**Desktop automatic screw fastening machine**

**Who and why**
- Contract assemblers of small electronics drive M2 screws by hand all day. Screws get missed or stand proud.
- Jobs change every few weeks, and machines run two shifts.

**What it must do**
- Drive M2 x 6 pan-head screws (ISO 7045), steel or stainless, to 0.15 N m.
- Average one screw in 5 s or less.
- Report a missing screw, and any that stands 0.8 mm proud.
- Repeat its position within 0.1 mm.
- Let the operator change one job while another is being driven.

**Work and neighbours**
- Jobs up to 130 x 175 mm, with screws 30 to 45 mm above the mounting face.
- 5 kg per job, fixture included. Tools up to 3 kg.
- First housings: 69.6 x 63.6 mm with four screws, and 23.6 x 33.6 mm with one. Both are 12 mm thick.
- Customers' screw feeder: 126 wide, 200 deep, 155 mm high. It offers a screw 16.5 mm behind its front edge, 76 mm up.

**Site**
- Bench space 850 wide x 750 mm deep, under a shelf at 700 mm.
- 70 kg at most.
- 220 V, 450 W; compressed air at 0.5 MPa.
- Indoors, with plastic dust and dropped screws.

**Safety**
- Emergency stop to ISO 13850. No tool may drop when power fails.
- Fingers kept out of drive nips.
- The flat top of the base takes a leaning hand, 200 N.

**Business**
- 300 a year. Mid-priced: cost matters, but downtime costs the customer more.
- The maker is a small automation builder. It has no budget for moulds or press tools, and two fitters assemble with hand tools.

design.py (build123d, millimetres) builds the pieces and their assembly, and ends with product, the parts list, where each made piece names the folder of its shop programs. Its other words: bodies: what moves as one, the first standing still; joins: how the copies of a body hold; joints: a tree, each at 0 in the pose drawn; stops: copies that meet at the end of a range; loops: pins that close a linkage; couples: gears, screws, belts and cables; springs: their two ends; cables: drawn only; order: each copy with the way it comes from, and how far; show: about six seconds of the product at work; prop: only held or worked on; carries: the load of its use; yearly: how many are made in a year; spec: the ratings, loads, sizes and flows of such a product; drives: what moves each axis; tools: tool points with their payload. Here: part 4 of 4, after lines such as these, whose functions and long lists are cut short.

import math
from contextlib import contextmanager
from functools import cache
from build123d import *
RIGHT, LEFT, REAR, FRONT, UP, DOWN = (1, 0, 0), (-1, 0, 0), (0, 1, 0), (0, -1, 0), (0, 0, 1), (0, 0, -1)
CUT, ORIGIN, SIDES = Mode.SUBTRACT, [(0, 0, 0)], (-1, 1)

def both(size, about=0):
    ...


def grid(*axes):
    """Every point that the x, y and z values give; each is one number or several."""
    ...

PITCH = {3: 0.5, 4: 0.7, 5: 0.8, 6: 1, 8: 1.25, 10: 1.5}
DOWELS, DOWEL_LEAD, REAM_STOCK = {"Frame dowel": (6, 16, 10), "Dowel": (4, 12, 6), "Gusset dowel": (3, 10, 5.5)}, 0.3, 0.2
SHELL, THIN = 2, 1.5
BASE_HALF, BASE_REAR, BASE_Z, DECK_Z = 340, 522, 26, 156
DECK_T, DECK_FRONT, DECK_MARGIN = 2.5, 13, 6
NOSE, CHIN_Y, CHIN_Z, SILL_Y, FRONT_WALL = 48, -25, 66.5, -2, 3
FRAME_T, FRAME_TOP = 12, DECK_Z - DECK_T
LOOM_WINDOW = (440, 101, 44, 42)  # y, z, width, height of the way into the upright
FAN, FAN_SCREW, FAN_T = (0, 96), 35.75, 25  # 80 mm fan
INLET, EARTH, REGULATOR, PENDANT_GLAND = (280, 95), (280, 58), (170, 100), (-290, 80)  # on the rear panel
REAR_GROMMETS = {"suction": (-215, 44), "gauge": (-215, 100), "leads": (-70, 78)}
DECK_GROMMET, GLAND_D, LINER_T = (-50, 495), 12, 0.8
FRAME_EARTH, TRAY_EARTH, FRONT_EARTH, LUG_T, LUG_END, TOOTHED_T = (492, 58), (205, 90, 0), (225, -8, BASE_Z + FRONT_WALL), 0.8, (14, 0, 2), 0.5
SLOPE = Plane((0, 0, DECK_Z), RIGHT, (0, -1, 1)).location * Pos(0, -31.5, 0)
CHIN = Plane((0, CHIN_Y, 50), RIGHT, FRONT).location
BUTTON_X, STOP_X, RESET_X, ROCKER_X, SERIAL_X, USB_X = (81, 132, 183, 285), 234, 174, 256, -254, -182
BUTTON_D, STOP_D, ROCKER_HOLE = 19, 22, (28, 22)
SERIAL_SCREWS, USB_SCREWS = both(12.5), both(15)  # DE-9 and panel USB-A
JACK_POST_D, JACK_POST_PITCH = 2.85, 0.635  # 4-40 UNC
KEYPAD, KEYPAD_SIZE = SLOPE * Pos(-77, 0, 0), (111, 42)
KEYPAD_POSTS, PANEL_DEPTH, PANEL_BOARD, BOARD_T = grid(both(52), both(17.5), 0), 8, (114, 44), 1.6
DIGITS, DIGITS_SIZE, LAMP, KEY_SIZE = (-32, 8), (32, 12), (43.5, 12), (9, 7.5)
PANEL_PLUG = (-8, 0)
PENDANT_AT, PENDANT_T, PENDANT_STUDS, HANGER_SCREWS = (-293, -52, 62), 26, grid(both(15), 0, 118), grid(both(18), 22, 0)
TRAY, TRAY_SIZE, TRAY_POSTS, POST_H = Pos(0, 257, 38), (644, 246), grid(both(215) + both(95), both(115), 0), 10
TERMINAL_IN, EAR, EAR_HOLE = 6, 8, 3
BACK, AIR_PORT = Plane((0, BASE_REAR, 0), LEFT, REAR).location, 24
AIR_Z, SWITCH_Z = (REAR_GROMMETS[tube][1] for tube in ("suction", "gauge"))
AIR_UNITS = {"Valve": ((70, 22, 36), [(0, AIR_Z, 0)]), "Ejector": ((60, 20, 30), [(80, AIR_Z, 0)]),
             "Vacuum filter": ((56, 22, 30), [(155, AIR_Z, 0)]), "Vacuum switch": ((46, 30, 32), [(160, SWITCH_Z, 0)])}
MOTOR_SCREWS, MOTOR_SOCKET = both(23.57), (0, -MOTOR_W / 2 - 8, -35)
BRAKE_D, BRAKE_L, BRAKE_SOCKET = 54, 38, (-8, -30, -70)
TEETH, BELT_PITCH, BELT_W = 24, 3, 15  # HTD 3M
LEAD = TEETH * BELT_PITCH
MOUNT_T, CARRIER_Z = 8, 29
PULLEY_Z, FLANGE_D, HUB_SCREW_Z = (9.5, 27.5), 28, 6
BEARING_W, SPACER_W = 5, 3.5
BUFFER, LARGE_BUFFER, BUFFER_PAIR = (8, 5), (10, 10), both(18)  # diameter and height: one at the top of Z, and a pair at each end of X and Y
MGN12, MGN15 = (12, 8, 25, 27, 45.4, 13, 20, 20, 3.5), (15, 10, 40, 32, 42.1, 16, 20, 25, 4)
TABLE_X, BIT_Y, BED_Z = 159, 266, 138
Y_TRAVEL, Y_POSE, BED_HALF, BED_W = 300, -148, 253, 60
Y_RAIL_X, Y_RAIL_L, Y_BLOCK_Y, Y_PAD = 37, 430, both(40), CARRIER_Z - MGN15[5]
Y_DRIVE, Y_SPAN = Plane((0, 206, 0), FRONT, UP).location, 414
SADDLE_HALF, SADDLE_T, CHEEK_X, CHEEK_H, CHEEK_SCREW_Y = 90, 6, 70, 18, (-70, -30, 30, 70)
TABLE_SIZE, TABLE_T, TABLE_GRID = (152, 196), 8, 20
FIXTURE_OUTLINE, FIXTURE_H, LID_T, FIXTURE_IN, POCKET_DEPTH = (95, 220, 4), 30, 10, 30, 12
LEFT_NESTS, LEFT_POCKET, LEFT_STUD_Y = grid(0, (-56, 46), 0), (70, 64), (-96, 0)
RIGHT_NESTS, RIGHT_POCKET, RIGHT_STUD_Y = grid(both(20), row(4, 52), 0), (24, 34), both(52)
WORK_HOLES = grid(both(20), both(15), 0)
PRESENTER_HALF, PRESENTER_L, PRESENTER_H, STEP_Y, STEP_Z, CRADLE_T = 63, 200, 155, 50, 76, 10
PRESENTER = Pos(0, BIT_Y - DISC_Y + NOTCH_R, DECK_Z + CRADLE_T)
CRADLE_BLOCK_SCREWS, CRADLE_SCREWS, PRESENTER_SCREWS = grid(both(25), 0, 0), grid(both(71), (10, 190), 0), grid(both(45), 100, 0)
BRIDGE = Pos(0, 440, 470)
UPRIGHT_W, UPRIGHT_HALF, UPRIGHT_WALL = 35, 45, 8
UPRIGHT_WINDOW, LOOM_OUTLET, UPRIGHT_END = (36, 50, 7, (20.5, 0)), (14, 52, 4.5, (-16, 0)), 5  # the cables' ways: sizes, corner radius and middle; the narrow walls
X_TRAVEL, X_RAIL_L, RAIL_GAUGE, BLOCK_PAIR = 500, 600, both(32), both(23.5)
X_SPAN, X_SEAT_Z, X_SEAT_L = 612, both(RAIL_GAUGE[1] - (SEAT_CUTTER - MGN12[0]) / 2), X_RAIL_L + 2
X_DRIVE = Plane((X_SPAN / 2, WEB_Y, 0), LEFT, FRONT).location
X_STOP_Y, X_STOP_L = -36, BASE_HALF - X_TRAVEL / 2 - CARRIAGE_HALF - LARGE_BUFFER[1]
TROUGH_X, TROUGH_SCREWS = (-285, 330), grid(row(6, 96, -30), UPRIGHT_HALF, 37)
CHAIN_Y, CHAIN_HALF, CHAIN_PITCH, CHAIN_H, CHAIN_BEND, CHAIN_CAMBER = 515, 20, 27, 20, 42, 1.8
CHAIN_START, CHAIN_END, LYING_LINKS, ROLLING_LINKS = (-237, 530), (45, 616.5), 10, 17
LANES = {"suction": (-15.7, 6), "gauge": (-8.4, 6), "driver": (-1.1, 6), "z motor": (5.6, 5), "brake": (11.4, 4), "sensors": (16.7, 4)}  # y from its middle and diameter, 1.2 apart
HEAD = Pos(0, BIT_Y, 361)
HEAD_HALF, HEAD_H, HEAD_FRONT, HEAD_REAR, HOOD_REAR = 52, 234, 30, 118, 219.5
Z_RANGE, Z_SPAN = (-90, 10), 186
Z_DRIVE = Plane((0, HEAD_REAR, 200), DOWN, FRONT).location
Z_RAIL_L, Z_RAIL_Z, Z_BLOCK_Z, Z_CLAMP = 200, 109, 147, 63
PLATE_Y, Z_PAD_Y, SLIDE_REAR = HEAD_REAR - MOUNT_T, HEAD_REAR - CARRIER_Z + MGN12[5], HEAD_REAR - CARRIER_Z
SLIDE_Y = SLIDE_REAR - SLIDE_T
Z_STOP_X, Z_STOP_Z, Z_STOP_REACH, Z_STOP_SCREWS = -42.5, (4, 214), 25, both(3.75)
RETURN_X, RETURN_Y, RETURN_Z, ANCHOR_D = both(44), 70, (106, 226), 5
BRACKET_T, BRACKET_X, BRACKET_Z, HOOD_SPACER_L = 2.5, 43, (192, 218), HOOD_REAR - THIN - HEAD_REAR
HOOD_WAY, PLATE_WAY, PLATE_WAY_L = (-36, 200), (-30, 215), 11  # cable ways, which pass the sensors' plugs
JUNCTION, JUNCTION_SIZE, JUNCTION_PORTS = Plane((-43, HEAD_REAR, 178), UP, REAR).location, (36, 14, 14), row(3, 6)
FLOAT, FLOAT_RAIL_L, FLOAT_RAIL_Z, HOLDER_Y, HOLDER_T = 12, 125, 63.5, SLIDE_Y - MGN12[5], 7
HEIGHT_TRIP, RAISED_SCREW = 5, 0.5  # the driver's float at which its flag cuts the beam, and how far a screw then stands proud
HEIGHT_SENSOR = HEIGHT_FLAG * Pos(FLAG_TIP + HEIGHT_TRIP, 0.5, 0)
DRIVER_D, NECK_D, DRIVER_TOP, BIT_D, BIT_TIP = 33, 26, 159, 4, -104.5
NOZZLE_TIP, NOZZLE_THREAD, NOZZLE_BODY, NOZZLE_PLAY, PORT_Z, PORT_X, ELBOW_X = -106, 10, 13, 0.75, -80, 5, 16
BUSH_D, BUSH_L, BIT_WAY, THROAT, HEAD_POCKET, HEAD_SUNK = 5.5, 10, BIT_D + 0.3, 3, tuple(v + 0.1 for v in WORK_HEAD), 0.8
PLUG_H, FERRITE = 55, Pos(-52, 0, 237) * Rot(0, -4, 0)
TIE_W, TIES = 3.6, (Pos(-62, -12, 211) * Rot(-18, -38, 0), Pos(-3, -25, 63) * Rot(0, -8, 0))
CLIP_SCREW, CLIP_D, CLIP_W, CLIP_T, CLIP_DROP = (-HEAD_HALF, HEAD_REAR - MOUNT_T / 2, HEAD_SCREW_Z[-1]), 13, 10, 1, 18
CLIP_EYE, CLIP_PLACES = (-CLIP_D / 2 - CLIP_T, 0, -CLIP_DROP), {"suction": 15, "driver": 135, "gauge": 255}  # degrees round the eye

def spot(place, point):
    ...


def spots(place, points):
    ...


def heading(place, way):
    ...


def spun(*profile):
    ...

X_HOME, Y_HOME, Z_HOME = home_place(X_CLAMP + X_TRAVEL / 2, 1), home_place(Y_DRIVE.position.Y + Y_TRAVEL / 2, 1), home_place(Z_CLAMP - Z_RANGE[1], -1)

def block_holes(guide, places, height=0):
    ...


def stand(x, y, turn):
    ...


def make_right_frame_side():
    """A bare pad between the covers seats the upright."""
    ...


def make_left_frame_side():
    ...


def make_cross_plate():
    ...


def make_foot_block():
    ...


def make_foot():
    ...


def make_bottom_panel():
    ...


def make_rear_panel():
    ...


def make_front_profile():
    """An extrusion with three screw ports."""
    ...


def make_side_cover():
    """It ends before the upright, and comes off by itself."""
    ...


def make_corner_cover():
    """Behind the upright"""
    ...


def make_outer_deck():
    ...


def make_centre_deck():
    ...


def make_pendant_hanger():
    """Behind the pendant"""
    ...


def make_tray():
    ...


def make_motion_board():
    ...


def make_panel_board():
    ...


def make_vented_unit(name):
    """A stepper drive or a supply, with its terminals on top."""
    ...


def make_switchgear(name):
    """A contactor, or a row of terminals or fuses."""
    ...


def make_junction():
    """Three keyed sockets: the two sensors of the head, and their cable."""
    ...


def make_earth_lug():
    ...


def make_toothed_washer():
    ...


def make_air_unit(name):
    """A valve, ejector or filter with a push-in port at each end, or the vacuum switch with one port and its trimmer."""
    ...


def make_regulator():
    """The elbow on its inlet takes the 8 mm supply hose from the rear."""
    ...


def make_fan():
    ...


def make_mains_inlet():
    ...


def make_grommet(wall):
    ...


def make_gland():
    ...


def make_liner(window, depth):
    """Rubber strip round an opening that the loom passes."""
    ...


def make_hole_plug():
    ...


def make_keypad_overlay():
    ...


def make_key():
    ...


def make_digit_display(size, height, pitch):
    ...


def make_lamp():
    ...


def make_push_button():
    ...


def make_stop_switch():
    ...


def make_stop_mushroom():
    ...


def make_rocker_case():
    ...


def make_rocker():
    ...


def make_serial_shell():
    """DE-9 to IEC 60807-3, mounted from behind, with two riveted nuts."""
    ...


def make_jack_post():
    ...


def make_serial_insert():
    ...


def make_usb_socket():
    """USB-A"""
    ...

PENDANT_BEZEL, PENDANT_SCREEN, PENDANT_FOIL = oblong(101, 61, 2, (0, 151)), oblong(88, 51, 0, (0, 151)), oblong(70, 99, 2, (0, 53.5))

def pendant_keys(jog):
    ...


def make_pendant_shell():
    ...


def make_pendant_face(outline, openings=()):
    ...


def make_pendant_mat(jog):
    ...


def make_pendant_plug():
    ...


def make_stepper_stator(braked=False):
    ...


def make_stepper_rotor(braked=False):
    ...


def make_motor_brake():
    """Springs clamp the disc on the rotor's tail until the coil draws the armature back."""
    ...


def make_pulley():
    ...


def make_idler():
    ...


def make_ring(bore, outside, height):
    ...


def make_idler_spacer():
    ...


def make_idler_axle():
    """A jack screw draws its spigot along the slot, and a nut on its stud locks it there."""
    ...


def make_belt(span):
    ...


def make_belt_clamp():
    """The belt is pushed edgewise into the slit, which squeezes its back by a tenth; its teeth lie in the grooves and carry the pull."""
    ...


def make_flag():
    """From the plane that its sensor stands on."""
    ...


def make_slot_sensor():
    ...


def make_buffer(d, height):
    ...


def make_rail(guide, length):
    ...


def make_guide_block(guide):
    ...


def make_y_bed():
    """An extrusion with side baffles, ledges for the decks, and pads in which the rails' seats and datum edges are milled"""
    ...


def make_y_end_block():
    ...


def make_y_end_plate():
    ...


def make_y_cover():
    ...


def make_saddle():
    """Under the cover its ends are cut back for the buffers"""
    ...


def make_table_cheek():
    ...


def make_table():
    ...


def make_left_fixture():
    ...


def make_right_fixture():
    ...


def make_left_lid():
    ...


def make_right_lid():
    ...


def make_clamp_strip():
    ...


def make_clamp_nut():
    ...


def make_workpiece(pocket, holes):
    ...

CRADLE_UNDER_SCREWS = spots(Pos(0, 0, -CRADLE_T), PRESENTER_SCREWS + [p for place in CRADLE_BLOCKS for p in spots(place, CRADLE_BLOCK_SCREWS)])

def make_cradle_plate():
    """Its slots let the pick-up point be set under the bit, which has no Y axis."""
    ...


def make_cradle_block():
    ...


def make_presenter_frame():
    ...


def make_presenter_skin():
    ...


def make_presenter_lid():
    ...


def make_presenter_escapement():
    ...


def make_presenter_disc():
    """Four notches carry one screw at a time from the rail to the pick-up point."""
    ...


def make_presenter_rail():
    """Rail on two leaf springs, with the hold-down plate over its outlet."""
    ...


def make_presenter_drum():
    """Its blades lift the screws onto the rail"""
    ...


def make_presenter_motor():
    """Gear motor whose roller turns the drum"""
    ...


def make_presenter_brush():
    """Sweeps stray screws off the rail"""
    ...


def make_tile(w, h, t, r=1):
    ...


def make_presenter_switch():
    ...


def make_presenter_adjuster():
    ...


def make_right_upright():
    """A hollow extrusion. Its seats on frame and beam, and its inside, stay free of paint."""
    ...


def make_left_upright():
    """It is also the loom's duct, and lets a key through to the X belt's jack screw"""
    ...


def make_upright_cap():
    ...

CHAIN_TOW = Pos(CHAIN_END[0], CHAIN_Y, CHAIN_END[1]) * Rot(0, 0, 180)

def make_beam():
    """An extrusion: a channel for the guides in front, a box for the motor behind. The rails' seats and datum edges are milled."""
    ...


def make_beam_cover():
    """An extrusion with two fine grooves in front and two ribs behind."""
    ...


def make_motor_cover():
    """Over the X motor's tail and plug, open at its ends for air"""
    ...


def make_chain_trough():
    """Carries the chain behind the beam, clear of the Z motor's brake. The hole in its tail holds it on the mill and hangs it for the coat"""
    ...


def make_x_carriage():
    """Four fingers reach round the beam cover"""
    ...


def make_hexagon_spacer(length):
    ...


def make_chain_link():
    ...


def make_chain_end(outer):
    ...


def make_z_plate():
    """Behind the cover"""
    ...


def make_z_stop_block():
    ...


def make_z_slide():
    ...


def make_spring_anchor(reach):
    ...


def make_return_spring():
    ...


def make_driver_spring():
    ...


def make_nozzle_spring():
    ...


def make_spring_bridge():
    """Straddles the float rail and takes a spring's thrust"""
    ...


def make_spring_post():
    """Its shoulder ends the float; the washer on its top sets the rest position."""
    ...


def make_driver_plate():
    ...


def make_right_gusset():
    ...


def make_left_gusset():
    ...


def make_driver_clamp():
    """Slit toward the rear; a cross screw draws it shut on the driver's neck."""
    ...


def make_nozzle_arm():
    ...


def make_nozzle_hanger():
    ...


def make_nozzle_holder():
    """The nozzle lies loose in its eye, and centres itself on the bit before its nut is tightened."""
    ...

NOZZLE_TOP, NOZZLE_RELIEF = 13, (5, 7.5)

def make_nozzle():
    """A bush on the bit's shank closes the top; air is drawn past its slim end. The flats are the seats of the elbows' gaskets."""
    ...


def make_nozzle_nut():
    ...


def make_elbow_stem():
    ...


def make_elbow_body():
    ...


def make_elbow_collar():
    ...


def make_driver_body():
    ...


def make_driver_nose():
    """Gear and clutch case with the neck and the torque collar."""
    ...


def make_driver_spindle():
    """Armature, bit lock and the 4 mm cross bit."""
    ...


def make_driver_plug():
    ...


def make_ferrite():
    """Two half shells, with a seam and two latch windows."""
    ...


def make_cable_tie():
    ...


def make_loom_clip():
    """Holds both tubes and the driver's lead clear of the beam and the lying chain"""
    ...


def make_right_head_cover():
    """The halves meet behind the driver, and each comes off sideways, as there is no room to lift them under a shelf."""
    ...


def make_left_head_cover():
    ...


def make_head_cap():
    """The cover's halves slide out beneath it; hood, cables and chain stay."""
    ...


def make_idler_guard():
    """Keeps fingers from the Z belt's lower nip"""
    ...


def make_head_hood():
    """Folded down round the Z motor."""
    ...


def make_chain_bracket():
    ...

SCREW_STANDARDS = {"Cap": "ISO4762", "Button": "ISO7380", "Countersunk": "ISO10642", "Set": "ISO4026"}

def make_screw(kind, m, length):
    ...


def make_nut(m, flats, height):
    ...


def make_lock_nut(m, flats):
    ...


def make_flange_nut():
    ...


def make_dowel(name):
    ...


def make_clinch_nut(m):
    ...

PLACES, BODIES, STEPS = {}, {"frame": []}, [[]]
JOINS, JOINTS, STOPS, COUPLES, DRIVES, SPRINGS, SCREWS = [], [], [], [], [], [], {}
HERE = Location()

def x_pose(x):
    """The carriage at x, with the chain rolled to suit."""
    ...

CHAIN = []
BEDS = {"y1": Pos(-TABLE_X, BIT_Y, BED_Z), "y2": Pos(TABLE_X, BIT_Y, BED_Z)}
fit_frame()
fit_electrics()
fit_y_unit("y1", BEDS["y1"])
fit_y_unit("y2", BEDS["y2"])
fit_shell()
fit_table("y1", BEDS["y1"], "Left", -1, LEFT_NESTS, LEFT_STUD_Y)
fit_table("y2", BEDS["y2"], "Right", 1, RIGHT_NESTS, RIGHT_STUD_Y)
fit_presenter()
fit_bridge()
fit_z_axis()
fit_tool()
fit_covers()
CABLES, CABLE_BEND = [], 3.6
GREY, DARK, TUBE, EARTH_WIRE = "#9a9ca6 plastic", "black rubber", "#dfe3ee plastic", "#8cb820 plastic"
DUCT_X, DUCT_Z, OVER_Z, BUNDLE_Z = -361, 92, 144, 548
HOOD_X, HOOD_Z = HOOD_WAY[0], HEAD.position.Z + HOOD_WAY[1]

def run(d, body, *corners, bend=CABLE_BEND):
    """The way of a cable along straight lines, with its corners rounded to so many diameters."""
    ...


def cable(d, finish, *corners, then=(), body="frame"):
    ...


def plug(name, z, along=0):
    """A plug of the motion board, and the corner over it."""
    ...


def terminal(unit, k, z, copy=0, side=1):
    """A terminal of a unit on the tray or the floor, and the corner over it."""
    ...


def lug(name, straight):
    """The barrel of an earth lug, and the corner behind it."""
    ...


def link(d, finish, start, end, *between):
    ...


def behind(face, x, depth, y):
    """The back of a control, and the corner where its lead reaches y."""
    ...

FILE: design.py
def clipped(lane):
    """The corner behind the head's clip, and the place of a line at its front."""
    eye = HEAD * Pos(CLIP_SCREW) * Pos(CLIP_EYE) * Rot(0, CLIP_PLACES[lane], 0)
    return spots(eye, grid((CLIP_D - LANES[lane][1]) / 2, (2 * CLIP_W, -CLIP_W / 2), 0))


def wire_mains():
    inlet_y, rocker_y = BASE_REAR - 26, CHIN_Y + 20
    for side, k, finish in ((-1, 1, "#6a3a1a plastic"), (1, 4, "#2050c0 plastic")):
        x, lane, pole, rail = INLET[0] + 7 * side, 226 + 2 * side, ROCKER_X + 7 * side, terminal("Terminal rail", k, 92, side=-1)
        cable(2.5, finish, (x, inlet_y, 103), (x, 475, 103), (lane, 420, 76), (lane, 70, 76), (pole, 25, 55), (pole, rocker_y, 55))
        link(2.5, finish, [(pole, rocker_y, 45), (pole, 50, 45)], rail, (rail[1][0], 105, 92))
    link(5, DARK, terminal("Terminal rail", 0, 100), terminal("Main supply", 1, 100))
    link(4, DARK, terminal("Terminal rail", 5, 130), terminal("Presenter supply", 4, 130))
    link(4, DARK, terminal("Terminal rail", 2, 112, side=-1), terminal("Contactor", 2, 112, side=-1))
    link(4, DARK, terminal("Contactor", 2, 120), terminal("Driver supply", 0, 120))


def wire_earth():
    link(2.5, EARTH_WIRE, lug("tray", 7), terminal("Earth bar", 0, 56), *grid(TRAY_EARTH[0], (382, 415), 56))
    link(2.5, EARTH_WIRE, lug("front", 34), terminal("Earth bar", 1, 62), *grid(215, (100, 405), 62))
    link(2.5, EARTH_WIRE, terminal("Terminal rail", 9, 100), terminal("Earth bar", 2, 100), (308, 330, 100))
    link(2.5, EARTH_WIRE, [(INLET[0], BASE_REAR - 26, 88)], terminal("Earth bar", 3, 88))
    link(2.5, EARTH_WIRE, lug("rear", 14), terminal("Earth bar", 4, EARTH[1]))
    link(2.5, EARTH_WIRE, lug("frame", 18), terminal("Earth bar", 5, FRAME_EARTH[1]))


def wire_drives():
    link(4, DARK, terminal("Main supply", 3, 96), terminal("Fuse block", 0, 96))
    link(4, DARK, terminal("Fuse block", 0, 94, side=-1), plug("power", 94))
    for start, end in ((terminal("Main supply", 4, 130), terminal("Contactor", 0, 130, side=-1)), (terminal("Fuse block", 1, 123), terminal("Contactor", 0, 123))):
        link(5, DARK, start, end, (start[1][0], *end[1][1:]))
    link(3, DARK, terminal("Fuse block", 1, 114, side=-1), plug("brake feed", 114))
    for k, axis in enumerate(("x", "z", "y1", "y2")):
        link(4, DARK, terminal("Fuse block", 5 - k, 131, side=-1), terminal("Stepper drive", 4, 131, k))
        link(3, GREY, plug(f"{axis} drive", 126), terminal("Stepper drive", 0, 126, k))
    for k, bed, way in ((2, BEDS["y1"], [(10, 430, OVER_Z), (-45, 430, 130), (-218, 430, 130), (-218, 472, 103)]), (3, BEDS["y2"], [(52, 420, OVER_Z), (75, 472, 103)])):
        cable(5, DARK, *terminal("Stepper drive", 8, OVER_Z, k), *way, spot(bed * Y_DRIVE, MOTOR_SOCKET))
    cable(5, DARK, *terminal("Stepper drive", 8, 133), (-130, 359, 133), (-283, 359, 104), (-283, 446, 108), (-354, 446, 108), (-354, 454.5, 400), (-354, 454.5, 460), (-250, 460, 460), (200, 472, 470),
          spot(BRIDGE * X_DRIVE * Rot(0, 0, 90), MOTOR_SOCKET))
    x, y, z = spot(BRIDGE * X_DRIVE * X_HOME, (0, 0, 0))
    cable(2.5, GREY, *plug("x home", 106), (-291, 210, 106), (-291, 432, 106), (-352, 432, 106), (-352, 432, 450), (-352, 450, 470), (-320, 450, z), (x, 450, z), (x, y, z))
    for axis, bed in BEDS.items():
        (x, y, z), end = spot(bed * Y_DRIVE * Y_HOME, (0, 0, 0)), plug(f"{axis} home", 104 if axis == "y1" else 99)
        link(2.5, GREY, [(x, y, z), (x, y, end[1][2])], end, (end[1][0], y, end[1][2]))


def wire_controls():
    for k, (face, x) in enumerate([*((SLOPE, x) for x in BUTTON_X), (CHIN, RESET_X)]):
        start = behind(face, x, 30, 22 + 4 * k)
        end = plug("buttons", max(start[1][2], 70), 4 * k - 8)
        link(2.5, GREY, start, end, (end[1][0], start[1][1], end[1][2]))
    link(3, GREY, behind(SLOPE, STOP_X - 4, 36, 12), plug("contactor", 90), (205, 60, 99), (205, 211, 90))
    link(3, GREY, behind(SLOPE, STOP_X + 4, 36, 16), terminal("Contactor", 1, 112, side=-1), (STOP_X + 4, 150, 112))
    for name, d, z, x, start in (("serial", 3, 80, -215, behind(CHIN, SERIAL_X, FRONT_WALL + 10, 20)), ("usb", 4, 64, -160, behind(CHIN, USB_X, 27, 25))):
        end = plug(name, z)
        link(d, GREY, start, end, (x, 85, z), (x, *end[1][1:]))
    link(4, GREY, behind(KEYPAD, PANEL_PLUG[0], PANEL_DEPTH + BOARD_T, 12), plug("panel", 64), (30, 85, 64))
    x, y, z = spot(Pos(PENDANT_AT), (0, -PENDANT_T / 2, -31))
    end = plug("pendant", PENDANT_GLAND[1])
    bight = [(x - 4, 120, 22), *grid((x - 4, 150), 200, 2), *grid((150, x - 4), 280, 2), (x - 4, 360, 22)]  # the lead's slack for teaching lies loose under the base
    link(4, DARK, [(x, y, z), (x, y, 12), (x - 4, -25, 22), *bight, (x - 4, 562, 22)], end, *grid(PENDANT_GLAND[0], (562, end[1][1]), PENDANT_GLAND[1]))
    link(3, GREY, plug("driver", 98), terminal("Driver supply", 2, 98))
    x, z = REAR_GROMMETS["leads"]
    for pole, finish in zip(both(1.9), ("#c81e1e plastic", DARK)):
        link(1.5, finish, grid(FAN[0] + 28 + pole, (BASE_REAR - SHELL - FAN_T, 470), 66), plug("fan", 66 - pole, pole), *grid(85, (420, 255), 66 - pole))
        coil = spot(BACK, (-pole, AIR_Z, AIR_UNITS["Valve"][0][2] + 6))
        link(1.5, finish, [coil, (pole, 576 + pole, AIR_Z)], plug("valve", 78 + pole, -pole), *grid(x + pole, (576 + pole, 460 + pole), z - 1.5), *grid(85, (425, 229 - pole), 78 + pole))
    link(2.5, GREY, spots(BACK, grid((145, 125), SWITCH_Z, 18)), plug("vacuum", 86), *grid(x, (548, 470), z + 2), *grid(-85, (420, 200), 86))
    signal, power = ([(x, PRESENTER.position.Y + PRESENTER_L, 185), (x, DECK_GROMMET[1], 185), (x, DECK_GROMMET[1], z), (x, y, z)]
                     for x, y, z in zip(both(2.2, DECK_GROMMET[0]), (230, 408), (OVER_Z, 108)))
    link(3, DARK, signal, plug("presenter", OVER_Z))
    link(3, DARK, power, terminal("Presenter supply", 0, 108), *grid(215, (408, 257), 108))


def lay_air():
    """The supply hose, and the ejector's exhaust, stay outside the base."""
    ports = {unit: spots(BACK * stand(*places[0]), grid(both(size[0] / 2 - EAR), 0, AIR_PORT)) for unit, (size, places) in AIR_UNITS.items()}
    y, blue = BASE_REAR + AIR_PORT, "#3c78dc plastic"
    cable(6, blue, (REGULATOR[0] - 32, y, REGULATOR[1]), (105, y, REGULATOR[1]), (60, y, AIR_Z), ports["Valve"][0])
    cable(6, blue, ports["Valve"][1], ports["Ejector"][0])
    cable(6, blue, ports["Ejector"][1], ports["Vacuum filter"][0])
    for lane, unit, side, x, inside in (("suction", "Vacuum filter", 1, -60, [(-215, None, 50), (-285, None, DUCT_Z)]), ("gauge", "Vacuum switch", -1, -66.5, [(-245, 475, 120), (-245, None, 120), (-280, None, DUCT_Z)])):
        (way, z), elbow = REAR_GROMMETS[lane], spot(HEAD, (side * (PORT_X + ELBOW_X), 0, PORT_Z + 14))
        ties = [["slide", spot(HEAD * tie, (3 * side, 0, -edge)), heading(tie, DOWN)] for tie in TIES for edge in both(TIE_W / 2)]
        over = [["slide", (x - 14, 282, 582), (0.1, -1, 0.1)], *ties, ["slide", (12 * side, 241, 355), (0.15 * side, 0.1, -1)], ["nozzle", (*elbow[:2], elbow[2] + 7), DOWN], ["nozzle", elbow, DOWN]]
        to_head(TUBE, lane, [ports[unit][1], *grid(way, (y, 505), z), *inside], [(-8, None, BUNDLE_Z), (x, None, BUNDLE_Z), *clipped(lane)], over)


def to_head(finish, lane, in_base, on_carriage, then=()):
    """Up the left upright, out at its rear and through the drag chain; None stands for the lane's y."""
    shift, d = LANES[lane]
    duct_y, y, high = BRIDGE.position.Y + shift, CHAIN_Y + shift, BRIDGE.position.Z - 1.15 * shift
    chain = [[body, spot(middle, (0, shift, 0)), heading(middle, RIGHT)] for body, middle in CHAIN[LYING_LINKS:]]
    tow = run(d, "carriage", (CHAIN_END[0] - 20, y, CHAIN_END[1]), (-8, y, CHAIN_END[1]), *((u, v or y, w) for u, v, w in on_carriage))
    cable(d, finish, *((u, v or duct_y, w) for u, v, w in in_base), *grid(DUCT_X, duct_y, (DUCT_Z, high)), (DUCT_X + 7, y, high),
          *grid((TROUGH_X[0] - 12, CHAIN_START[0]), y, CHAIN_START[1]), then=[*chain, *tow, *then])


def wire_head():
    ferrite = [["driver", spot(HEAD * FERRITE, (x, 0, 0)), heading(FERRITE, RIGHT)] for x in both(20)]
    to_head(GREY, "driver", [*terminal("Driver supply", 5, 106), (239, None, 106), (100, None, DUCT_Z)],
            [(-8, None, BUNDLE_Z), (-84, None, BUNDLE_Z), *clipped("driver")],
            [["driver", (-80, 294, 558), (-0.3, -1, 0.1)], ["driver", (-92, 269, 577), (0.1, -0.3, 1)], *ferrite, ["driver", spot(HEAD, (0, 0, DRIVER_TOP + PLUG_H)), DOWN]])
    to_head(DARK, "z motor", [*terminal("Stepper drive", 8, OVER_Z, 1), (-32, 420, OVER_Z), (-95, 420, 112), (-205, 420, 106), (-240, None, 104), (-280, None, DUCT_Z)],
            grid(HOOD_X + 2.8, (None, BIT_Y + HEAD_REAR + 40), HOOD_Z))
    x, (low, high), brake = HOOD_X - 1.8, both(2.6, HOOD_Z), spot(HEAD * Z_DRIVE, BRAKE_SOCKET)
    to_head(DARK, "brake", [*plug("brake", 72), (0, 200, 72), (-190, 200, 72), (-190, None, 72), (-280, None, DUCT_Z)], [*grid(x, (None, 478), high), (brake[0], brake[1] + 10, brake[2]), brake])
    home_port, cable_port, height_port = (spots(HEAD * JUNCTION, grid(port, 0, (JUNCTION_SIZE[2], JUNCTION_SIZE[2] + straight))) for port, straight in zip(JUNCTION_PORTS, (12, 30, 12)))
    to_head(GREY, "sensors", [*plug("head", 64), (-60, 208, 64), (-182, 208, 64), (-182, None, 64), (-280, None, DUCT_Z)], [*grid(x, (None, 470), low), *reversed(cable_port)])
    home, way, sensor = spot(HEAD * Z_DRIVE * Z_HOME, (0, 0, 0)), spot(HEAD, (PLATE_WAY[0], 66, PLATE_WAY[1])), spot(HEAD * HEIGHT_SENSOR, (3, 4.8, 8))
    cable(2.5, GREY, *home_port, (home[0], home_port[1][1], home[2] - 5), home, body="carriage")
    cable(2.5, GREY, *height_port, (*height_port[1][:2], way[2]), (way[0], 394, way[2]), way, (18, *way[1:]), body="carriage",
          then=run(2.5, "slide", (18, way[1], way[2] - 34), (sensor[0], way[1], way[2] - 34), (*sensor[:2], sensor[2] + 20), sensor))


wire_mains()
wire_earth()
wire_drives()
wire_controls()
lay_air()
wire_head()


# ---------------------------------------------------------------- one screw into each fixture

def traverse(start, end, seconds):
    """A move of the axes, in short legs so that the drag chain rolls with the carriage."""
    legs = math.ceil(abs(end["x"] - start["x"]) / 12)
    for leg in range(1, legs + 1):
        share = (1 - math.cos(math.pi * leg / legs)) / 2
        move = {axis: start[axis] + share * (end[axis] - start[axis]) for axis in end}
        yield {"move": move | x_pose(move["x"]), "seconds": seconds / legs, "steady": True}


def screw_cycle(axis, hole_x, hole_y):
    """Picks a screw at the presenter and drives it at a point of a fixture: the nozzle rests on the work, the bit in the screw"""
    tip = HEAD.position.Z + NOZZLE_TIP
    pick, work = PRESENTER.position.Z + STEP_Z + 1.7 - tip, BED_Z + CARRIER_Z + SADDLE_T + CHEEK_H + TABLE_T + FIXTURE_H - tip
    home, hole, turns = {"x": 0, axis: 0}, {"x": hole_x, axis: -Y_POSE - hole_y}, 2160 * (axis == "y2")
    seated = HEIGHT_TRIP - RAISED_SCREW
    press = seated + HEAD_SUNK
    return [{"move": {"z": pick, "spindle": turns + 360}, "seconds": 0.4}, {"move": {"z": 8}, "seconds": 0.3}, *traverse(home, hole, 0.9),
            {"move": {"z": work}, "seconds": 0.4}, {"move": {"z": work - press, "nozzle float": press, "driver float": seated, "spindle": turns + 2160}, "seconds": 0.5, "steady": True},
            {"move": {"z": work, "nozzle float": 0, "driver float": 0}, "seconds": 0.15}, {"move": {"z": 8}, "seconds": 0.3}, *traverse(hole, home, 0.9)]


SHOW = (screw_cycle("y1", FIXTURE_IN - TABLE_X + WORK_HOLES[0][0], LEFT_NESTS[0][1] + WORK_HOLES[0][1])
        + screw_cycle("y2", TABLE_X - FIXTURE_IN + RIGHT_NESTS[5][0], RIGHT_NESTS[5][1]))


def copies(name, piece=None):
    piece = piece or make_screw(*SCREWS[name])
    return [where * piece for where in PLACES[name]]


def made(material, finish, *names, **more):
    return {name: {"folder": name.lower().replace(" ", "_"), "material": material, "finish": finish, **more} for name in names}


def bought(what, *parts):
    """The parts of one bought unit: name, material, finish, grams and any threads."""
    return {name: {"bought": what, "material": material, "finish": finish, "grams": grams, "threads": sum(threads, [])} for name, material, finish, grams, *threads in parts}


def threads(male, d, points, way, length, pitch=None):
    return [{"male": male, "d": d, "pitch": pitch or PITCH[d], "from": p, "to": tuple(Vector(p) + Vector(way) * length)} for p in points]


if __name__ == "__main__":
    assembly = Compound(children=[
        *copies("Cross plate", make_cross_plate()),  # Cross plate
        *copies("Left frame side", make_left_frame_side()),  # Left frame side
        *copies("Frame dowel", make_dowel("Frame dowel")),  # Frame dowel
        *copies("Foot block", make_foot_block()),  # Foot block
        *copies("Right frame side", make_right_frame_side()),  # Right frame side
        *copies("Bottom panel", make_bottom_panel()),  # Bottom panel
        *copies("Standoff M3x10", make_ring(3, 4.2, POST_H)),  # Standoff M3x10
        *copies("Clinch nut M3", make_clinch_nut(3)),  # Clinch nut M3
        *copies("Foot", make_foot()),  # Foot
        *copies("Nut M10", make_nut(10, 16, 8.4)),  # Nut M10
        *copies("Tray", make_tray()),  # Tray
        *copies("Clinch nut M4", make_clinch_nut(4)),  # Clinch nut M4
        *copies("Toothed washer", make_toothed_washer()),  # Toothed washer
        *copies("Earth lug", make_earth_lug()),  # Earth lug
        *copies("Motion board", make_motion_board()),  # Motion board
        *copies("Stepper drive", make_vented_unit("Stepper drive")),  # Stepper drive
        *copies("Main supply", make_vented_unit("Main supply")),  # Main supply
        *copies("Driver supply", make_vented_unit("Driver supply")),  # Driver supply
        *copies("Presenter supply", make_vented_unit("Presenter supply")),  # Presenter supply
        *copies("Terminal rail", make_switchgear("Terminal rail")),  # Terminal rail
        *copies("Contactor", make_switchgear("Contactor")),  # Contactor
        *copies("Fuse block", make_switchgear("Fuse block")),  # Fuse block
        *copies("Earth bar", make_switchgear("Earth bar")),  # Earth bar
        *copies("Valve", make_air_unit("Valve")),  # Valve
        *copies("Ejector", make_air_unit("Ejector")),  # Ejector
        *copies("Vacuum filter", make_air_unit("Vacuum filter")),  # Vacuum filter
        *copies("Vacuum switch", make_air_unit("Vacuum switch")),  # Vacuum switch
        *copies("Y bed", make_y_bed()),  # Y bed
        *copies("Y rail", make_rail(MGN15, Y_RAIL_L)),  # Y rail
        *copies("Guide block 15", make_guide_block(MGN15)),  # Guide block 15
        *copies("Stepper stator", make_stepper_stator()),  # Stepper stator
        *copies("Stepper rotor", make_stepper_rotor()),  # Stepper rotor
        *copies("Pulley", make_pulley()),  # Pulley
        *copies("Idler", make_idler()),  # Idler
        *copies("Bearing outer ring", make_ring(11, 16, BEARING_W)),  # Bearing outer ring
        *copies("Bearing inner ring", make_ring(8, 10.6, BEARING_W)),  # Bearing inner ring
        *copies("Idler spacer", make_idler_spacer()),  # Idler spacer
        *copies("Idler axle", make_idler_axle()),  # Idler axle
        *copies("Idler washer", make_ring(4.3, 10, 1)),  # Idler washer
        *copies("Flange nut M5", make_flange_nut()),  # Flange nut M5
        *copies("Washer M4", make_ring(4.3, 9, 0.8)),  # Washer M4
        *copies("Slot sensor", make_slot_sensor()),  # Slot sensor
        *copies("Y belt", make_belt(Y_SPAN)),  # Y belt
        *copies("Belt clamp", make_belt_clamp()),  # Belt clamp
        *copies("Flag", make_flag()),  # Flag
        *copies("Saddle", make_saddle()),  # Saddle
        *copies("Y end block", make_y_end_block()),  # Y end block
        *copies("Buffer", make_buffer(*BUFFER)),  # Buffer
        *copies("Large buffer", make_buffer(*LARGE_BUFFER)),  # Large buffer
        *copies("Rear panel", make_rear_panel()),  # Rear panel
        *copies("Fan", make_fan()),  # Fan
        *copies("Mains inlet", make_mains_inlet()),  # Mains inlet
        *copies("Lock nut M3", make_lock_nut(3, 5.5)),  # Lock nut M3
        *copies("Regulator", make_regulator()),  # Regulator
        *copies("Nut M4", make_nut(4, 7, 3.2)),  # Nut M4
        *copies("Panel grommet", make_grommet(SHELL)),  # Panel grommet
        *copies("Gland", make_gland()),  # Gland
        *copies("Gland nut", make_nut(GLAND_D, 18, 6)),  # Gland nut
        *copies("Front profile", make_front_profile()),  # Front profile
        *copies("Standoff M3x8", make_ring(3, 4.2, PANEL_DEPTH)),  # Standoff M3x8
        *copies("Panel board", make_panel_board()),  # Panel board
        *copies("Digit display", make_digit_display(DIGITS_SIZE, PANEL_DEPTH, 10)),  # Digit display
        *copies("Orange key", make_key()),  # Orange key
        *copies("Blue key", make_key()),  # Blue key
        *copies("Lamp", make_lamp()),  # Lamp
        *copies("Keypad overlay", make_keypad_overlay()),  # Keypad overlay
        *copies("Push button", make_push_button()),  # Push button
        *copies("Button nut", make_nut(BUTTON_D, 22, 3)),  # Button nut
        *copies("Stop switch", make_stop_switch()),  # Stop switch
        *copies("Stop mushroom", make_stop_mushroom()),  # Stop mushroom
        *copies("Stop nut", make_nut(STOP_D, 26, 3)),  # Stop nut
        *copies("Rocker case", make_rocker_case()),  # Rocker case
        *copies("Rocker", make_rocker()),  # Rocker
        *copies("Serial shell", make_serial_shell()),  # Serial shell
        *copies("Serial insert", make_serial_insert()),  # Serial insert
        *copies("Jack post", make_jack_post()),  # Jack post
        *copies("USB socket", make_usb_socket()),  # USB socket
        *copies("Pendant hanger", make_pendant_hanger()),  # Pendant hanger
        *copies("Lock nut M4", make_lock_nut(4, 7)),  # Lock nut M4
        *copies("Side cover", make_side_cover()),  # Side cover
        *copies("Corner cover", make_corner_cover()),  # Corner cover
        *copies("Base liner", make_liner((*LOOM_WINDOW[2:], 7), FRAME_T + SHELL + UPRIGHT_WALL + 2)),  # Base liner
        *copies("Outer deck", make_outer_deck()),  # Outer deck
        *copies("Centre deck", make_centre_deck()),  # Centre deck
        *copies("Deck grommet", make_grommet(DECK_T)),  # Deck grommet
        *copies("Y cover", make_y_cover()),  # Y cover
        *copies("Y end plate", make_y_end_plate()),  # Y end plate
        *copies("Table cheek", make_table_cheek()),  # Table cheek
        *copies("Table", make_table()),  # Table
        *copies("Dowel", make_dowel("Dowel")),  # Dowel
        *copies("Left fixture", make_left_fixture()),  # Left fixture
        *copies("Clamp stud", spun((5, 0), (5, -34.4), (3.8, -35))),  # Clamp stud
        *copies("Left workpiece", make_workpiece(LEFT_POCKET, WORK_HOLES)),  # Left workpiece
        *copies("Left lid", make_left_lid()),  # Left lid
        *copies("Clamp nut", make_clamp_nut()),  # Clamp nut
        *copies("Right fixture", make_right_fixture()),  # Right fixture
        *copies("Right workpiece", make_workpiece(RIGHT_POCKET, ORIGIN)),  # Right workpiece
        *copies("Right lid", make_right_lid()),  # Right lid
        *copies("Clamp strip", make_clamp_strip()),  # Clamp strip
        *copies("Cradle plate", make_cradle_plate()),  # Cradle plate
        *copies("Cradle block", make_cradle_block()),  # Cradle block
        *copies("Presenter frame", make_presenter_frame()),  # Presenter frame
        *copies("Presenter skin", make_presenter_skin()),  # Presenter skin
        *copies("Presenter lid", make_presenter_lid()),  # Presenter lid
        *copies("Presenter escapement", make_presenter_escapement()),  # Presenter escapement
        *copies("Presenter rail", make_presenter_rail()),  # Presenter rail
        *copies("Presenter brush", make_presenter_brush()),  # Presenter brush
        *copies("Presenter disc", make_presenter_disc()),  # Presenter disc
        *copies("Presenter drum", make_presenter_drum()),  # Presenter drum
        *copies("Presenter motor", make_presenter_motor()),  # Presenter motor
        *copies("Presenter sensor", make_tile(11, 14, 4)),  # Presenter sensor
        *copies("Presenter switch", make_presenter_switch()),  # Presenter switch
        *copies("Presenter panel", make_tile(45, 35, 0.5)),  # Presenter panel
        *copies("Presenter display", make_digit_display((23, 13), 0.5, 7)),  # Presenter display
        *copies("Presenter key", spun((7, 0), (6, 0.6))),  # Presenter key
        *copies("Presenter adjuster", make_presenter_adjuster()),  # Presenter adjuster
        *copies("Presenter trimmer", spun((9, 0), (8, 1.5), (4, 2))),  # Presenter trimmer
        *copies("Left upright", make_left_upright()),  # Left upright
        *copies("Upright cap", make_upright_cap()),  # Upright cap
        *copies("Upright liner", make_liner(UPRIGHT_WINDOW, UPRIGHT_WALL + 1)),  # Upright liner
        *copies("Loom liner", make_liner(LOOM_OUTLET, UPRIGHT_END + 1)),  # Loom liner
        *copies("Right upright", make_right_upright()),  # Right upright
        *copies("Beam", make_beam()),  # Beam
        *copies("X rail", make_rail(MGN12, X_RAIL_L)),  # X rail
        *copies("Guide block 12", make_guide_block(MGN12)),  # Guide block 12
        *copies("X belt", make_belt(X_SPAN)),  # X belt
        *copies("X carriage", make_x_carriage()),  # X carriage
        *copies("Motor cover", make_motor_cover()),  # Motor cover
        *copies("Hole plug", make_hole_plug()),  # Hole plug
        *copies("Chain trough", make_chain_trough()),  # Chain trough
        *copies("Stop spacer", make_hexagon_spacer(X_STOP_L)),  # Stop spacer
        *copies("Beam cover", make_beam_cover()),  # Beam cover
        *copies("Z plate", make_z_plate()),  # Z plate
        *copies("Z rail", make_rail(MGN12, Z_RAIL_L)),  # Z rail
        *copies("Brake motor stator", make_stepper_stator(braked=True)),  # Brake motor stator
        *copies("Brake motor rotor", make_stepper_rotor(braked=True)),  # Brake motor rotor
        *copies("Motor brake", make_motor_brake()),  # Motor brake
        *copies("Z belt", make_belt(Z_SPAN)),  # Z belt
        *copies("Sensor junction", make_junction()),  # Sensor junction
        *copies("Z stop block", make_z_stop_block()),  # Z stop block
        *copies("Z slide", make_z_slide()),  # Z slide
        *copies("Float rail", make_rail(MGN12, FLOAT_RAIL_L)),  # Float rail
        *copies("Nozzle arm", make_nozzle_arm()),  # Nozzle arm
        *copies("Nozzle hanger", make_nozzle_hanger()),  # Nozzle hanger
        *copies("Nozzle holder", make_nozzle_holder()),  # Nozzle holder
        *copies("Nozzle", make_nozzle()),  # Nozzle
        *copies("Nozzle nut", make_nozzle_nut()),  # Nozzle nut
        *copies("Nozzle bush", make_ring(BIT_D + 0.04, BUSH_D + 0.02, BUSH_L)),  # Nozzle bush
        *copies("Elbow stem", make_elbow_stem()),  # Elbow stem
        *copies("Elbow body", make_elbow_body()),  # Elbow body
        *copies("Elbow collar", make_elbow_collar()),  # Elbow collar
        *copies("Spring bridge", make_spring_bridge()),  # Spring bridge
        *copies("Nozzle spring", make_nozzle_spring()),  # Nozzle spring
        *copies("Spring post", make_spring_post()),  # Spring post
        *copies("Driver plate", make_driver_plate()),  # Driver plate
        *copies("Driver spring", make_driver_spring()),  # Driver spring
        *copies("Driver clamp", make_driver_clamp()),  # Driver clamp
        *copies("Driver nose", make_driver_nose()),  # Driver nose
        *copies("Driver spindle", make_driver_spindle()),  # Driver spindle
        *copies("Driver body", make_driver_body()),  # Driver body
        *copies("Driver plug", make_driver_plug()),  # Driver plug
        *copies("Left gusset", make_left_gusset()),  # Left gusset
        *copies("Right gusset", make_right_gusset()),  # Right gusset
        *copies("Gusset dowel", make_dowel("Gusset dowel")),  # Gusset dowel
        *copies("Short spring anchor", make_spring_anchor(SLIDE_Y - RETURN_Y)),  # Short spring anchor
        *copies("Long spring anchor", make_spring_anchor(PLATE_Y - RETURN_Y)),  # Long spring anchor
        *copies("Return spring", make_return_spring()),  # Return spring
        *copies("Idler guard", make_idler_guard()),  # Idler guard
        *copies("Left head cover", make_left_head_cover()),  # Left head cover
        *copies("Right head cover", make_right_head_cover()),  # Right head cover
        *copies("Hood spacer", make_hexagon_spacer(HOOD_SPACER_L)),  # Hood spacer
        *copies("Head hood", make_head_hood()),  # Head hood
        *copies("Hood grommet", make_grommet(THIN)),  # Hood grommet
        *copies("Head cap", make_head_cap()),  # Head cap
        *copies("Chain bracket", make_chain_bracket()),  # Chain bracket
        *copies("Chain anchor", make_chain_end(outer=False)),  # Chain anchor
        *copies("Chain link", make_chain_link()),  # Chain link
        *copies("Chain tow end", make_chain_end(outer=True)),  # Chain tow end
        *copies("Ferrite", make_ferrite()),  # Ferrite
        *copies("Cable tie", make_cable_tie()),  # Cable tie
        *copies("Loom clip", make_loom_clip()),  # Loom clip
        *copies("Pendant shell", make_pendant_shell()),  # Pendant shell
        *copies("Pendant bezel", make_pendant_face(PENDANT_BEZEL, [PENDANT_SCREEN])),  # Pendant bezel
        *copies("Pendant screen", make_pendant_face(PENDANT_SCREEN)),  # Pendant screen
        *copies("Pendant foil", make_pendant_face(PENDANT_FOIL, pendant_keys(jog=False) + pendant_keys(jog=True))),  # Pendant foil
        *copies("Pendant number keys", make_pendant_mat(jog=False)),  # Pendant number keys
        *copies("Pendant jog keys", make_pendant_mat(jog=True)),  # Pendant jog keys
        *copies("Pendant plug", make_pendant_plug()),  # Pendant plug
        *copies("Button screw M3x5"),  # Button screw M3x5
        *copies("Button screw M3x6"),  # Button screw M3x6
        *copies("Button screw M3x8"),  # Button screw M3x8
        *copies("Button screw M3x10"),  # Button screw M3x10
        *copies("Button screw M4x6"),  # Button screw M4x6
        *copies("Button screw M4x8"),  # Button screw M4x8
        *copies("Button screw M4x10"),  # Button screw M4x10

        *copies("Button screw M4x12"),  # Button screw M4x12
        *copies("Button screw M4x16"),  # Button screw M4x16
        *copies("Cap screw M3x8"),  # Cap screw M3x8
        *copies("Cap screw M3x10"),  # Cap screw M3x10
        *copies("Cap screw M3x12"),  # Cap screw M3x12
        *copies("Cap screw M3x20"),  # Cap screw M3x20
        *copies("Cap screw M3x40"),  # Cap screw M3x40
        *copies("Cap screw M3x50"),  # Cap screw M3x50
        *copies("Cap screw M4x12"),  # Cap screw M4x12
        *copies("Cap screw M4x16"),  # Cap screw M4x16
        *copies("Cap screw M4x25"),  # Cap screw M4x25
        *copies("Cap screw M4x30"),  # Cap screw M4x30
        *copies("Cap screw M4x35"),  # Cap screw M4x35
        *copies("Cap screw M4x40"),  # Cap screw M4x40
        *copies("Cap screw M4x60"),  # Cap screw M4x60
        *copies("Cap screw M5x20"),  # Cap screw M5x20
        *copies("Cap screw M6x20"),  # Cap screw M6x20
        *copies("Cap screw M8x20"),  # Cap screw M8x20
        *copies("Cap screw M8x25"),  # Cap screw M8x25
        *copies("Countersunk screw M3x8"),  # Countersunk screw M3x8
        *copies("Countersunk screw M3x10"),  # Countersunk screw M3x10
        *copies("Countersunk screw M4x16"),  # Countersunk screw M4x16
        *copies("Countersunk screw M4x30"),  # Countersunk screw M4x30
        *copies("Set screw M3x5"),  # Set screw M3x5
    ])

WHITE, ANODISED, BRIGHT, BLACK, BAKELITE = "#eef0f0 paint", "anodised aluminium", "stainless steel", "black plastic", "#b8301a plastic"
PLATE, PROFILE, STEEL, STAINLESS = "aluminium 6061-T6", "aluminium 6063-T6", "steel DC01", "stainless steel 303"

product = {
    "name": "Twin-table desktop screw fastening robot",
    "yearly": 300,
    "pieces": {
        **made(PLATE, "aluminium", "Left frame side", "Right frame side", "Cross plate", "Foot block"),
        **made(PLATE, ANODISED, "Y end block", "Saddle", "Table cheek", "Table", "Belt clamp", "Cradle plate", "Cradle block", "X carriage", "Z plate", "Z slide",
               "Spring bridge", "Driver plate", "Left gusset", "Right gusset", "Driver clamp", "Nozzle arm", "Nozzle hanger", "Nozzle holder"),
        **made(PLATE, ANODISED, "Z stop block", threads=threads(False, 4, grid(0, -Z_STOP_REACH, 4), DOWN, 8) + threads(False, 4, grid(Z_STOP_SCREWS, 0, 0), FRONT, 9.5)),
        **made(PROFILE, WHITE, "Front profile", "Y cover", "Left upright", "Right upright", "Beam", "Beam cover"),
        **made(PROFILE, ANODISED, "Y bed"),
        **made(STEEL, WHITE, "Bottom panel", "Rear panel", "Side cover", "Outer deck", "Centre deck", "Y end plate", "Upright cap", "Motor cover", "Left head cover", "Right head cover", "Head cap", "Head hood", "Idler guard",
               "Chain bracket", "Pendant hanger", "Corner cover", "Chain trough"),
        **made("galvanised steel DX51D", "galvanised steel", "Tray"),
        **made("stainless steel 304", BRIGHT, "Flag", "Clamp strip"),
        **made(STAINLESS, BRIGHT, "Idler axle", "Idler spacer", "Spring post", "Clamp nut"),
        **made(STAINLESS, BRIGHT, "Nozzle", threads=threads(True, NOZZLE_THREAD, grid(0, 0, NOZZLE_TOP), DOWN, NOZZLE_TOP - NOZZLE_RELIEF[1], 1)),
        **made(STAINLESS, BRIGHT, "Nozzle nut", threads=threads(False, NOZZLE_THREAD, ORIGIN, UP, 4.5, 1)),
        **made("spring steel", "steel", "Return spring", "Driver spring", "Nozzle spring"),
        **made("phenolic laminate", BAKELITE, "Left fixture", "Right fixture", "Left lid", "Right lid"),
        **made("PC", "#b4b8cc plastic", "Keypad overlay"),
        **made("FR4", "green", "Motion board", "Panel board"),
        **{name: {"bought": f"{SCREW_STANDARDS[kind]} M{m}x{length}", "finish": BRIGHT} for name, (kind, m, length) in SCREWS.items()},
        "Nut M4": {"bought": "ISO4032 M4"}, "Nut M10": {"bought": "ISO4032 M10"}, "Washer M4": {"bought": "ISO7089 M4"},
        **{name: {"bought": f"ISO2338 {d}x{length}"} for name, (d, length, _) in DOWELS.items()},
        "Standoff M3x8": {"bought": "STANDOFF M3x8"}, "Standoff M3x10": {"bought": "STANDOFF M3x10"}, "Clamp stud": {"bought": "ROD M5x35", "finish": "blackened steel"},
        **{f"{kind} nut M{m}": {"bought": f"{standard} M{m}"} for kind, standard in (("Lock", "ISO10511"), ("Clinch", "CLINCH")) for m in (3, 4)},
        "Gland": {"bought": "GLAND M12", "finish": BLACK}, "Gland nut": {"bought": "ISO4035 M12x1.5"},
        "Bearing inner ring": {"bought": "BEARING 688"}, "Bearing outer ring": {"bought": "BEARING 688"},
        **bought("levelling foot 58 x M10", ("Foot", "steel", "chrome", 150, threads(True, 10, grid(0, 0, 50), DOWN, 33))),
        **bought("stepper motor NEMA 23, 57 x 56, 1.2 N m, 24 V 3 A", ("Stepper stator", "steel", "black paint", 540), ("Stepper rotor", "steel", "steel", 160)),
        **bought("stepper motor NEMA 23, 57 x 56, 1.2 N m, 24 V 3 A, with power-off brake 1.3 N m, 24 V 5 W",
                 ("Brake motor stator", "steel", "black paint", 540), ("Brake motor rotor", "steel", "steel", 180), ("Motor brake", "steel", "black paint", 380)),
        **bought("timing pulley HTD 3M, 24 teeth, bore 8", ("Pulley", "aluminium", "aluminium", 18, threads(False, 3, grid(9, 0, HUB_SCREW_Z), LEFT, 5), threads(False, 3, grid(0, 9, HUB_SCREW_Z), FRONT, 5))),
        **bought("idler pulley HTD 3M, 24 teeth, bore 16", ("Idler", "aluminium", "aluminium", 10)),
        **{f"{axis} belt": {"bought": f"timing belt HTD {2 * span + LEAD}-3M-{BELT_W}", "material": "rubber", "finish": "black rubber"} for axis, span in (("X", X_SPAN), ("Y", Y_SPAN), ("Z", Z_SPAN))},
        **bought("serrated flange nut DIN 6923 M5", ("Flange nut M5", "steel", "zinc steel", 1.8, threads(False, 5, ORIGIN, UP, 5))),
        **bought("washer 4.3 x 10 x 1", ("Idler washer", "steel", "zinc steel", 0.5)),
        **bought("toothed lock washer DIN 6798 A 4.3", ("Toothed washer", "steel", "zinc steel", 0.13)),
        **bought("PTFE-lined wrapped bush 4 x 5.5 x 10", ("Nozzle bush", "bronze", "bronze", 0.9)),
        **bought("linear guide MGN12H", ("X rail", "steel", "steel", 390), ("Z rail", "steel", "steel", 130), ("Float rail", "steel", "steel", 81),
                 ("Guide block 12", "steel", "steel", 54, threads(False, 3, block_holes(MGN12, [HERE]), DOWN, MGN12[8]))),
        **bought("linear guide MGN15C", ("Y rail", "steel", "steel", 455), ("Guide block 15", "steel", "steel", 59, threads(False, 3, block_holes(MGN15, [HERE]), DOWN, MGN15[8]))),
        **bought("slotted optical sensor 24 V NPN, with lead and keyed plug", ("Slot sensor", "PBT", BLACK, 4)),
        **bought("sensor junction block 24 V, three keyed sockets", ("Sensor junction", "PBT", BLACK, 6)),
        **bought("buffer 8 x 5 with M4 stud", ("Buffer", "polyurethane", BLACK, 2, threads(True, 4, ORIGIN, DOWN, 6))),
        **bought("buffer 10 x 10 with M4 stud, 90 Shore A", ("Large buffer", "polyurethane", BLACK, 2.5, threads(True, 4, ORIGIN, DOWN, 6))),
        **bought("hexagon spacer M4 x 30", ("Stop spacer", "steel", "zinc steel", 10, threads(True, 4, ORIGIN, DOWN, 6), threads(False, 4, grid(0, 0, X_STOP_L), DOWN, 8))),
        **bought("hexagon spacer M4 x 100", ("Hood spacer", "steel", "zinc steel", 33, threads(True, 4, ORIGIN, DOWN, 6), threads(False, 4, grid(0, 0, HOOD_SPACER_L), DOWN, 8))),
        **bought("spring anchor post M4 x 18", ("Short spring anchor", "steel", "zinc steel", 4, threads(True, 4, ORIGIN, DOWN, 6))),
        **bought("spring anchor post M4 x 48", ("Long spring anchor", "steel", "zinc steel", 9, threads(True, 4, ORIGIN, DOWN, 6))),
        **bought("drag chain 15 x 40, pitch 27", ("Chain link", "PA6", BLACK, 9), ("Chain anchor", "PA6", BLACK, 10), ("Chain tow end", "PA6", BLACK, 9)),
        **bought("electric screwdriver, gear motor 30 V 30 W with clutch 0.1 to 0.59 N m and cross bit", ("Driver body", "ABS", "#42101a plastic", 70), ("Driver nose", "steel", "chrome", 180),
                 ("Driver spindle", "steel", "steel", 90), ("Driver plug", "PVC", "#9a9ca6 plastic", 20)),
        **bought("ferrite sleeve on the driver's cable", ("Ferrite", "ferrite", "#8b8d98 plastic", 25)),
        **bought("push-in elbow M5 for 6 mm tube", ("Elbow stem", "brass", "brass", 3, threads(True, 5, ORIGIN, LEFT, 3)), ("Elbow body", "PBT", BLACK, 2), ("Elbow collar", "POM", "#1c36d0 plastic", 1)),
        **bought("screw presenter MKS619-C, 15 V 1 A", ("Presenter frame", "steel", "black paint", 1500, threads(False, 4, PRESENTER_SCREWS, UP, 9)), ("Presenter skin", "steel", "#8fa3bd paint", 330),
                 ("Presenter lid", "PC", "dark grey plastic", 10), ("Presenter escapement", "steel", "blackened steel", 420), ("Presenter disc", "steel", BRIGHT, 6), ("Presenter rail", "steel", BRIGHT, 160),
                 ("Presenter drum", "steel", BRIGHT, 380), ("Presenter motor", "steel", "zinc steel", 220), ("Presenter brush", "PA6", "white plastic", 15), ("Presenter sensor", "ABS", "#1c36b0 plastic", 3),
                 ("Presenter panel", "PC", "#10309c plastic", 1), ("Presenter display", "PC", BLACK, 0.2), ("Presenter key", "PC", "white plastic", 0.03), ("Presenter trimmer", "ABS", BLACK, 0.2),
                 ("Presenter adjuster", "steel", BRIGHT, 2), ("Presenter switch", "PA6", BLACK, 5)),
        **bought("teach pendant with 4.3 inch screen, 24 V", ("Pendant shell", "ABS", "#666a74 plastic", 260), ("Pendant bezel", "PC", BLACK, 10), ("Pendant screen", "glass", "#7f9fd0 plastic", 70),
                 ("Pendant foil", "PC", "#b9bbc6 plastic", 10), ("Pendant number keys", "PC", "#dc8450 plastic", 12), ("Pendant jog keys", "PC", "#7cc4ea plastic", 5), ("Pendant plug", "PVC", BLACK, 25)),
        **bought("metal push button 19 mm, 24 V", ("Push button", "stainless steel", "chrome", 22, threads(True, BUTTON_D, ORIGIN, DOWN, 16, 1))),
        **bought("panel nut M19 x 1", ("Button nut", "brass", "chrome", 3, threads(False, BUTTON_D, ORIGIN, UP, 3, 1))),
        **bought("emergency stop switch 22 mm, two NC contacts", ("Stop switch", "PA6", "#f0a020 plastic", 25, threads(True, STOP_D, ORIGIN, DOWN, 14, 1)), ("Stop mushroom", "PA6", "#d8141e plastic", 8)),
        **bought("panel nut M22 x 1", ("Stop nut", "brass", "chrome", 4, threads(False, STOP_D, ORIGIN, UP, 3, 1))),
        **bought("rocker switch KCD4, two poles, 250 V 16 A", ("Rocker case", "PA6", BLACK, 12), ("Rocker", "PC", "#d8141e plastic", 3)),
        **bought("DE-9 socket", ("Serial shell", "steel", "chrome", 5, threads(False, JACK_POST_D, grid(SERIAL_SCREWS, 0, 0), DOWN, 4, JACK_POST_PITCH)), ("Serial insert", "PBT", "#1c2c9c plastic", 3)),
        **bought("D-sub jack post 4-40 UNC", ("Jack post", "brass", "chrome", 0.8, threads(True, JACK_POST_D, ORIGIN, DOWN, 8, JACK_POST_PITCH))),
        **bought("panel socket USB-A", ("USB socket", "PVC", BLACK, 10, threads(False, 3, grid(USB_SCREWS, 0, 0), DOWN, 8))),
        **bought("tact switch 6 x 6 with orange cap", ("Orange key", "PA6", "#e06a28 plastic", 0.5)),
        **bought("tact switch 6 x 6 with blue cap", ("Blue key", "PA6", "#58bce8 plastic", 0.5)),
        **bought("three-digit seven-segment display, 4031 type, common cathode", ("Digit display", "epoxy", "#2a1620 plastic", 4)),
        **bought("LED lamp 3 mm red", ("Lamp", "epoxy", "#5a1418 plastic", 0.2)),
        **bought("stepper drive DM542, 24 V 4.2 A", ("Stepper drive", "aluminium", "black paint", 280)),
        **bought("enclosed power supply 220 V to 24 V 350 W, on its mounting feet", ("Main supply", "aluminium", "aluminium", 760)),
        **bought("screwdriver power supply 220 V to 30 V 60 W", ("Driver supply", "ABS", "dark grey plastic", 450)),
        **bought("enclosed power supply 220 V to 15 V 15 W", ("Presenter supply", "aluminium", "aluminium", 130)),
        **bought("terminal block, 10 ways, 250 V 20 A", ("Terminal rail", "PA6", "grey plastic", 110)),
        **bought("blade fuse block 32 V, 6 ways: 3 A, 1 A and 4 x 5 A", ("Fuse block", "PA6", BLACK, 70)),
        **bought("earth terminal bar, 6 ways", ("Earth bar", "brass", "brass", 75)),
        **bought("contactor 4 x 20 A, coil 24 V", ("Contactor", "PA6", "grey plastic", 220)),
        **bought("mains inlet IEC C14 with fuse 250 V 5 A", ("Mains inlet", "PA6", BLACK, 25)),
        **bought("earth ring terminal M4", ("Earth lug", "brass", "brass", 1)),
        **bought("fan 80 x 25, 24 V 2 W", ("Fan", "PBT", BLACK, 80)),
        **bought("air filter-regulator with gauge and inlet elbow, 10 bar", ("Regulator", "aluminium", "dark grey paint", 260)),
        **bought("solenoid valve 3/2, 24 V 3 W", ("Valve", "aluminium", "aluminium", 110)),
        **bought("vacuum ejector with silencer", ("Ejector", "aluminium", "black paint", 80)),
        **bought("vacuum line filter", ("Vacuum filter", "PC", "white plastic", 30)),
        **bought("vacuum switch 24 V", ("Vacuum switch", "PBT", "grey plastic", 45)),
        **bought("grommet 14 for 2 mm sheet", ("Panel grommet", "rubber", "black rubber", 0.5)),
        **bought("grommet 14 for 2.5 mm sheet", ("Deck grommet", "rubber", "black rubber", 0.5)),
        **bought("grommet 14 for 1.5 mm sheet", ("Hood grommet", "rubber", "black rubber", 0.5)),
        **bought("self-adhesive rubber grommet strip, 24 wide", ("Base liner", "rubber", "black rubber", 3)),
        **bought("self-adhesive rubber grommet strip, 9 wide", ("Upright liner", "rubber", "black rubber", 1.4)),
        **bought("self-adhesive rubber grommet strip, 6 wide", ("Loom liner", "rubber", "black rubber", 0.7)),
        **bought("cable tie 3.6 wide", ("Cable tie", "PA6", "white plastic", 0.2)),
        **bought("cable P-clip 13 x 10 for M3, PVC-coated", ("Loom clip", "steel", GREY, 3)),
        **bought("hole plug 14", ("Hole plug", "PA6", "white plastic", 0.5)),
        **{f"{hand} workpiece": {"bought": f"the customer's {size} housing", "material": "ABS", "finish": BAKELITE, "prop": True} for hand, size in (("Left", "large"), ("Right", "small"))},
    },
    "bodies": BODIES,
    "joins": JOINS,
    "joints": sorted(JOINTS, key=lambda j: ("frame", "carriage", "slide", j["on"]).index(j["on"])),
    "stops": STOPS,
    "loops": [{"between": [CHAIN[-1][0], "carriage"], "at": spot(CHAIN_TOW, (0, 0, 0)), "axis": REAR}],
    "couples": COUPLES,
    "springs": SPRINGS,
    "drives": DRIVES,
    "tools": [{"on": "Z slide-1", "at": spot(HEAD, (0, 0, NOZZLE_TIP)), "payload_kg": 3},
              *({"on": f"Table-{k + 1}", "at": spot(where, (0, 0, TABLE_T)), "payload_kg": 5} for k, where in enumerate(PLACES["Table"]))],
    # Rails:  220 V 2.5 A: fused inlet, rocker switch, terminal rail, the three supplies.
    #         Earth: from the inlet to the earth bar, and from there one wire each to rear panel, front profile, frame, tray and terminal rail.
    #         24 V 14.6 A from the main supply: by a 3 A fuse, motion board (1 A, with fan, valve, sensors, pendant);
    #         through the contactor, by 5 A fuses, four stepper drives (3 A each), and by a 1 A fuse, "brake feed".
    #         5 V 1 A (the drives' inputs, USB) and 3.3 V 0.2 A (controller, panel board) are made on the motion board.
    #         30 V 2 A from the driver supply, whose mains passes the contactor: screwdriver (1 A). 15 V 1 A from the presenter supply: presenter.
    # Motors: X, Z, Y1 and Y2 on stepper drives 1 to 4 (4.2 A peak) by 4 x 0.75 mm2; X up the left upright, Z on through the drag chain. No encoders.
    # Brake:  Z's (0.2 A) at "brake", by its own cable through the chain. It is let off once the motor is live, and falls in when the contactor opens or the mains fail.
    # Inputs: home sensors at "x home", "y1 home", "y2 home"; Z home and screw height by the junction block at "head"; "vacuum"; screw ready at "presenter";
    #         torque reached at "driver"; "buttons"; stop at "contactor".
    # Outputs: "valve", "contactor", "brake", "fan", screwdriver start at "driver". One contact of the stop switch breaks the contactor's coil, the other is an input.
    "cables": CABLES,
    "order": STEPS[0],
    "show": SHOW,
    "carries": [{"on": [f"{hand} lid-1"], "newtons": 80} for hand in ("Left", "Right")],  # 5 kg of work and the thrust of bit and nozzle
    "spec": {"size": [750, None, 633], "grams": 60000, "volts": 220, "watts": 450,
             "flows": [{"of": "air", "bar": 0.8, "in": spot(HEAD, (0, 0, NOZZLE_TIP + 0.5)), "out": spot(HEAD, (PORT_X + ELBOW_X, 0, PORT_Z + 12))}]},  # the 0.8 bar is suction
}
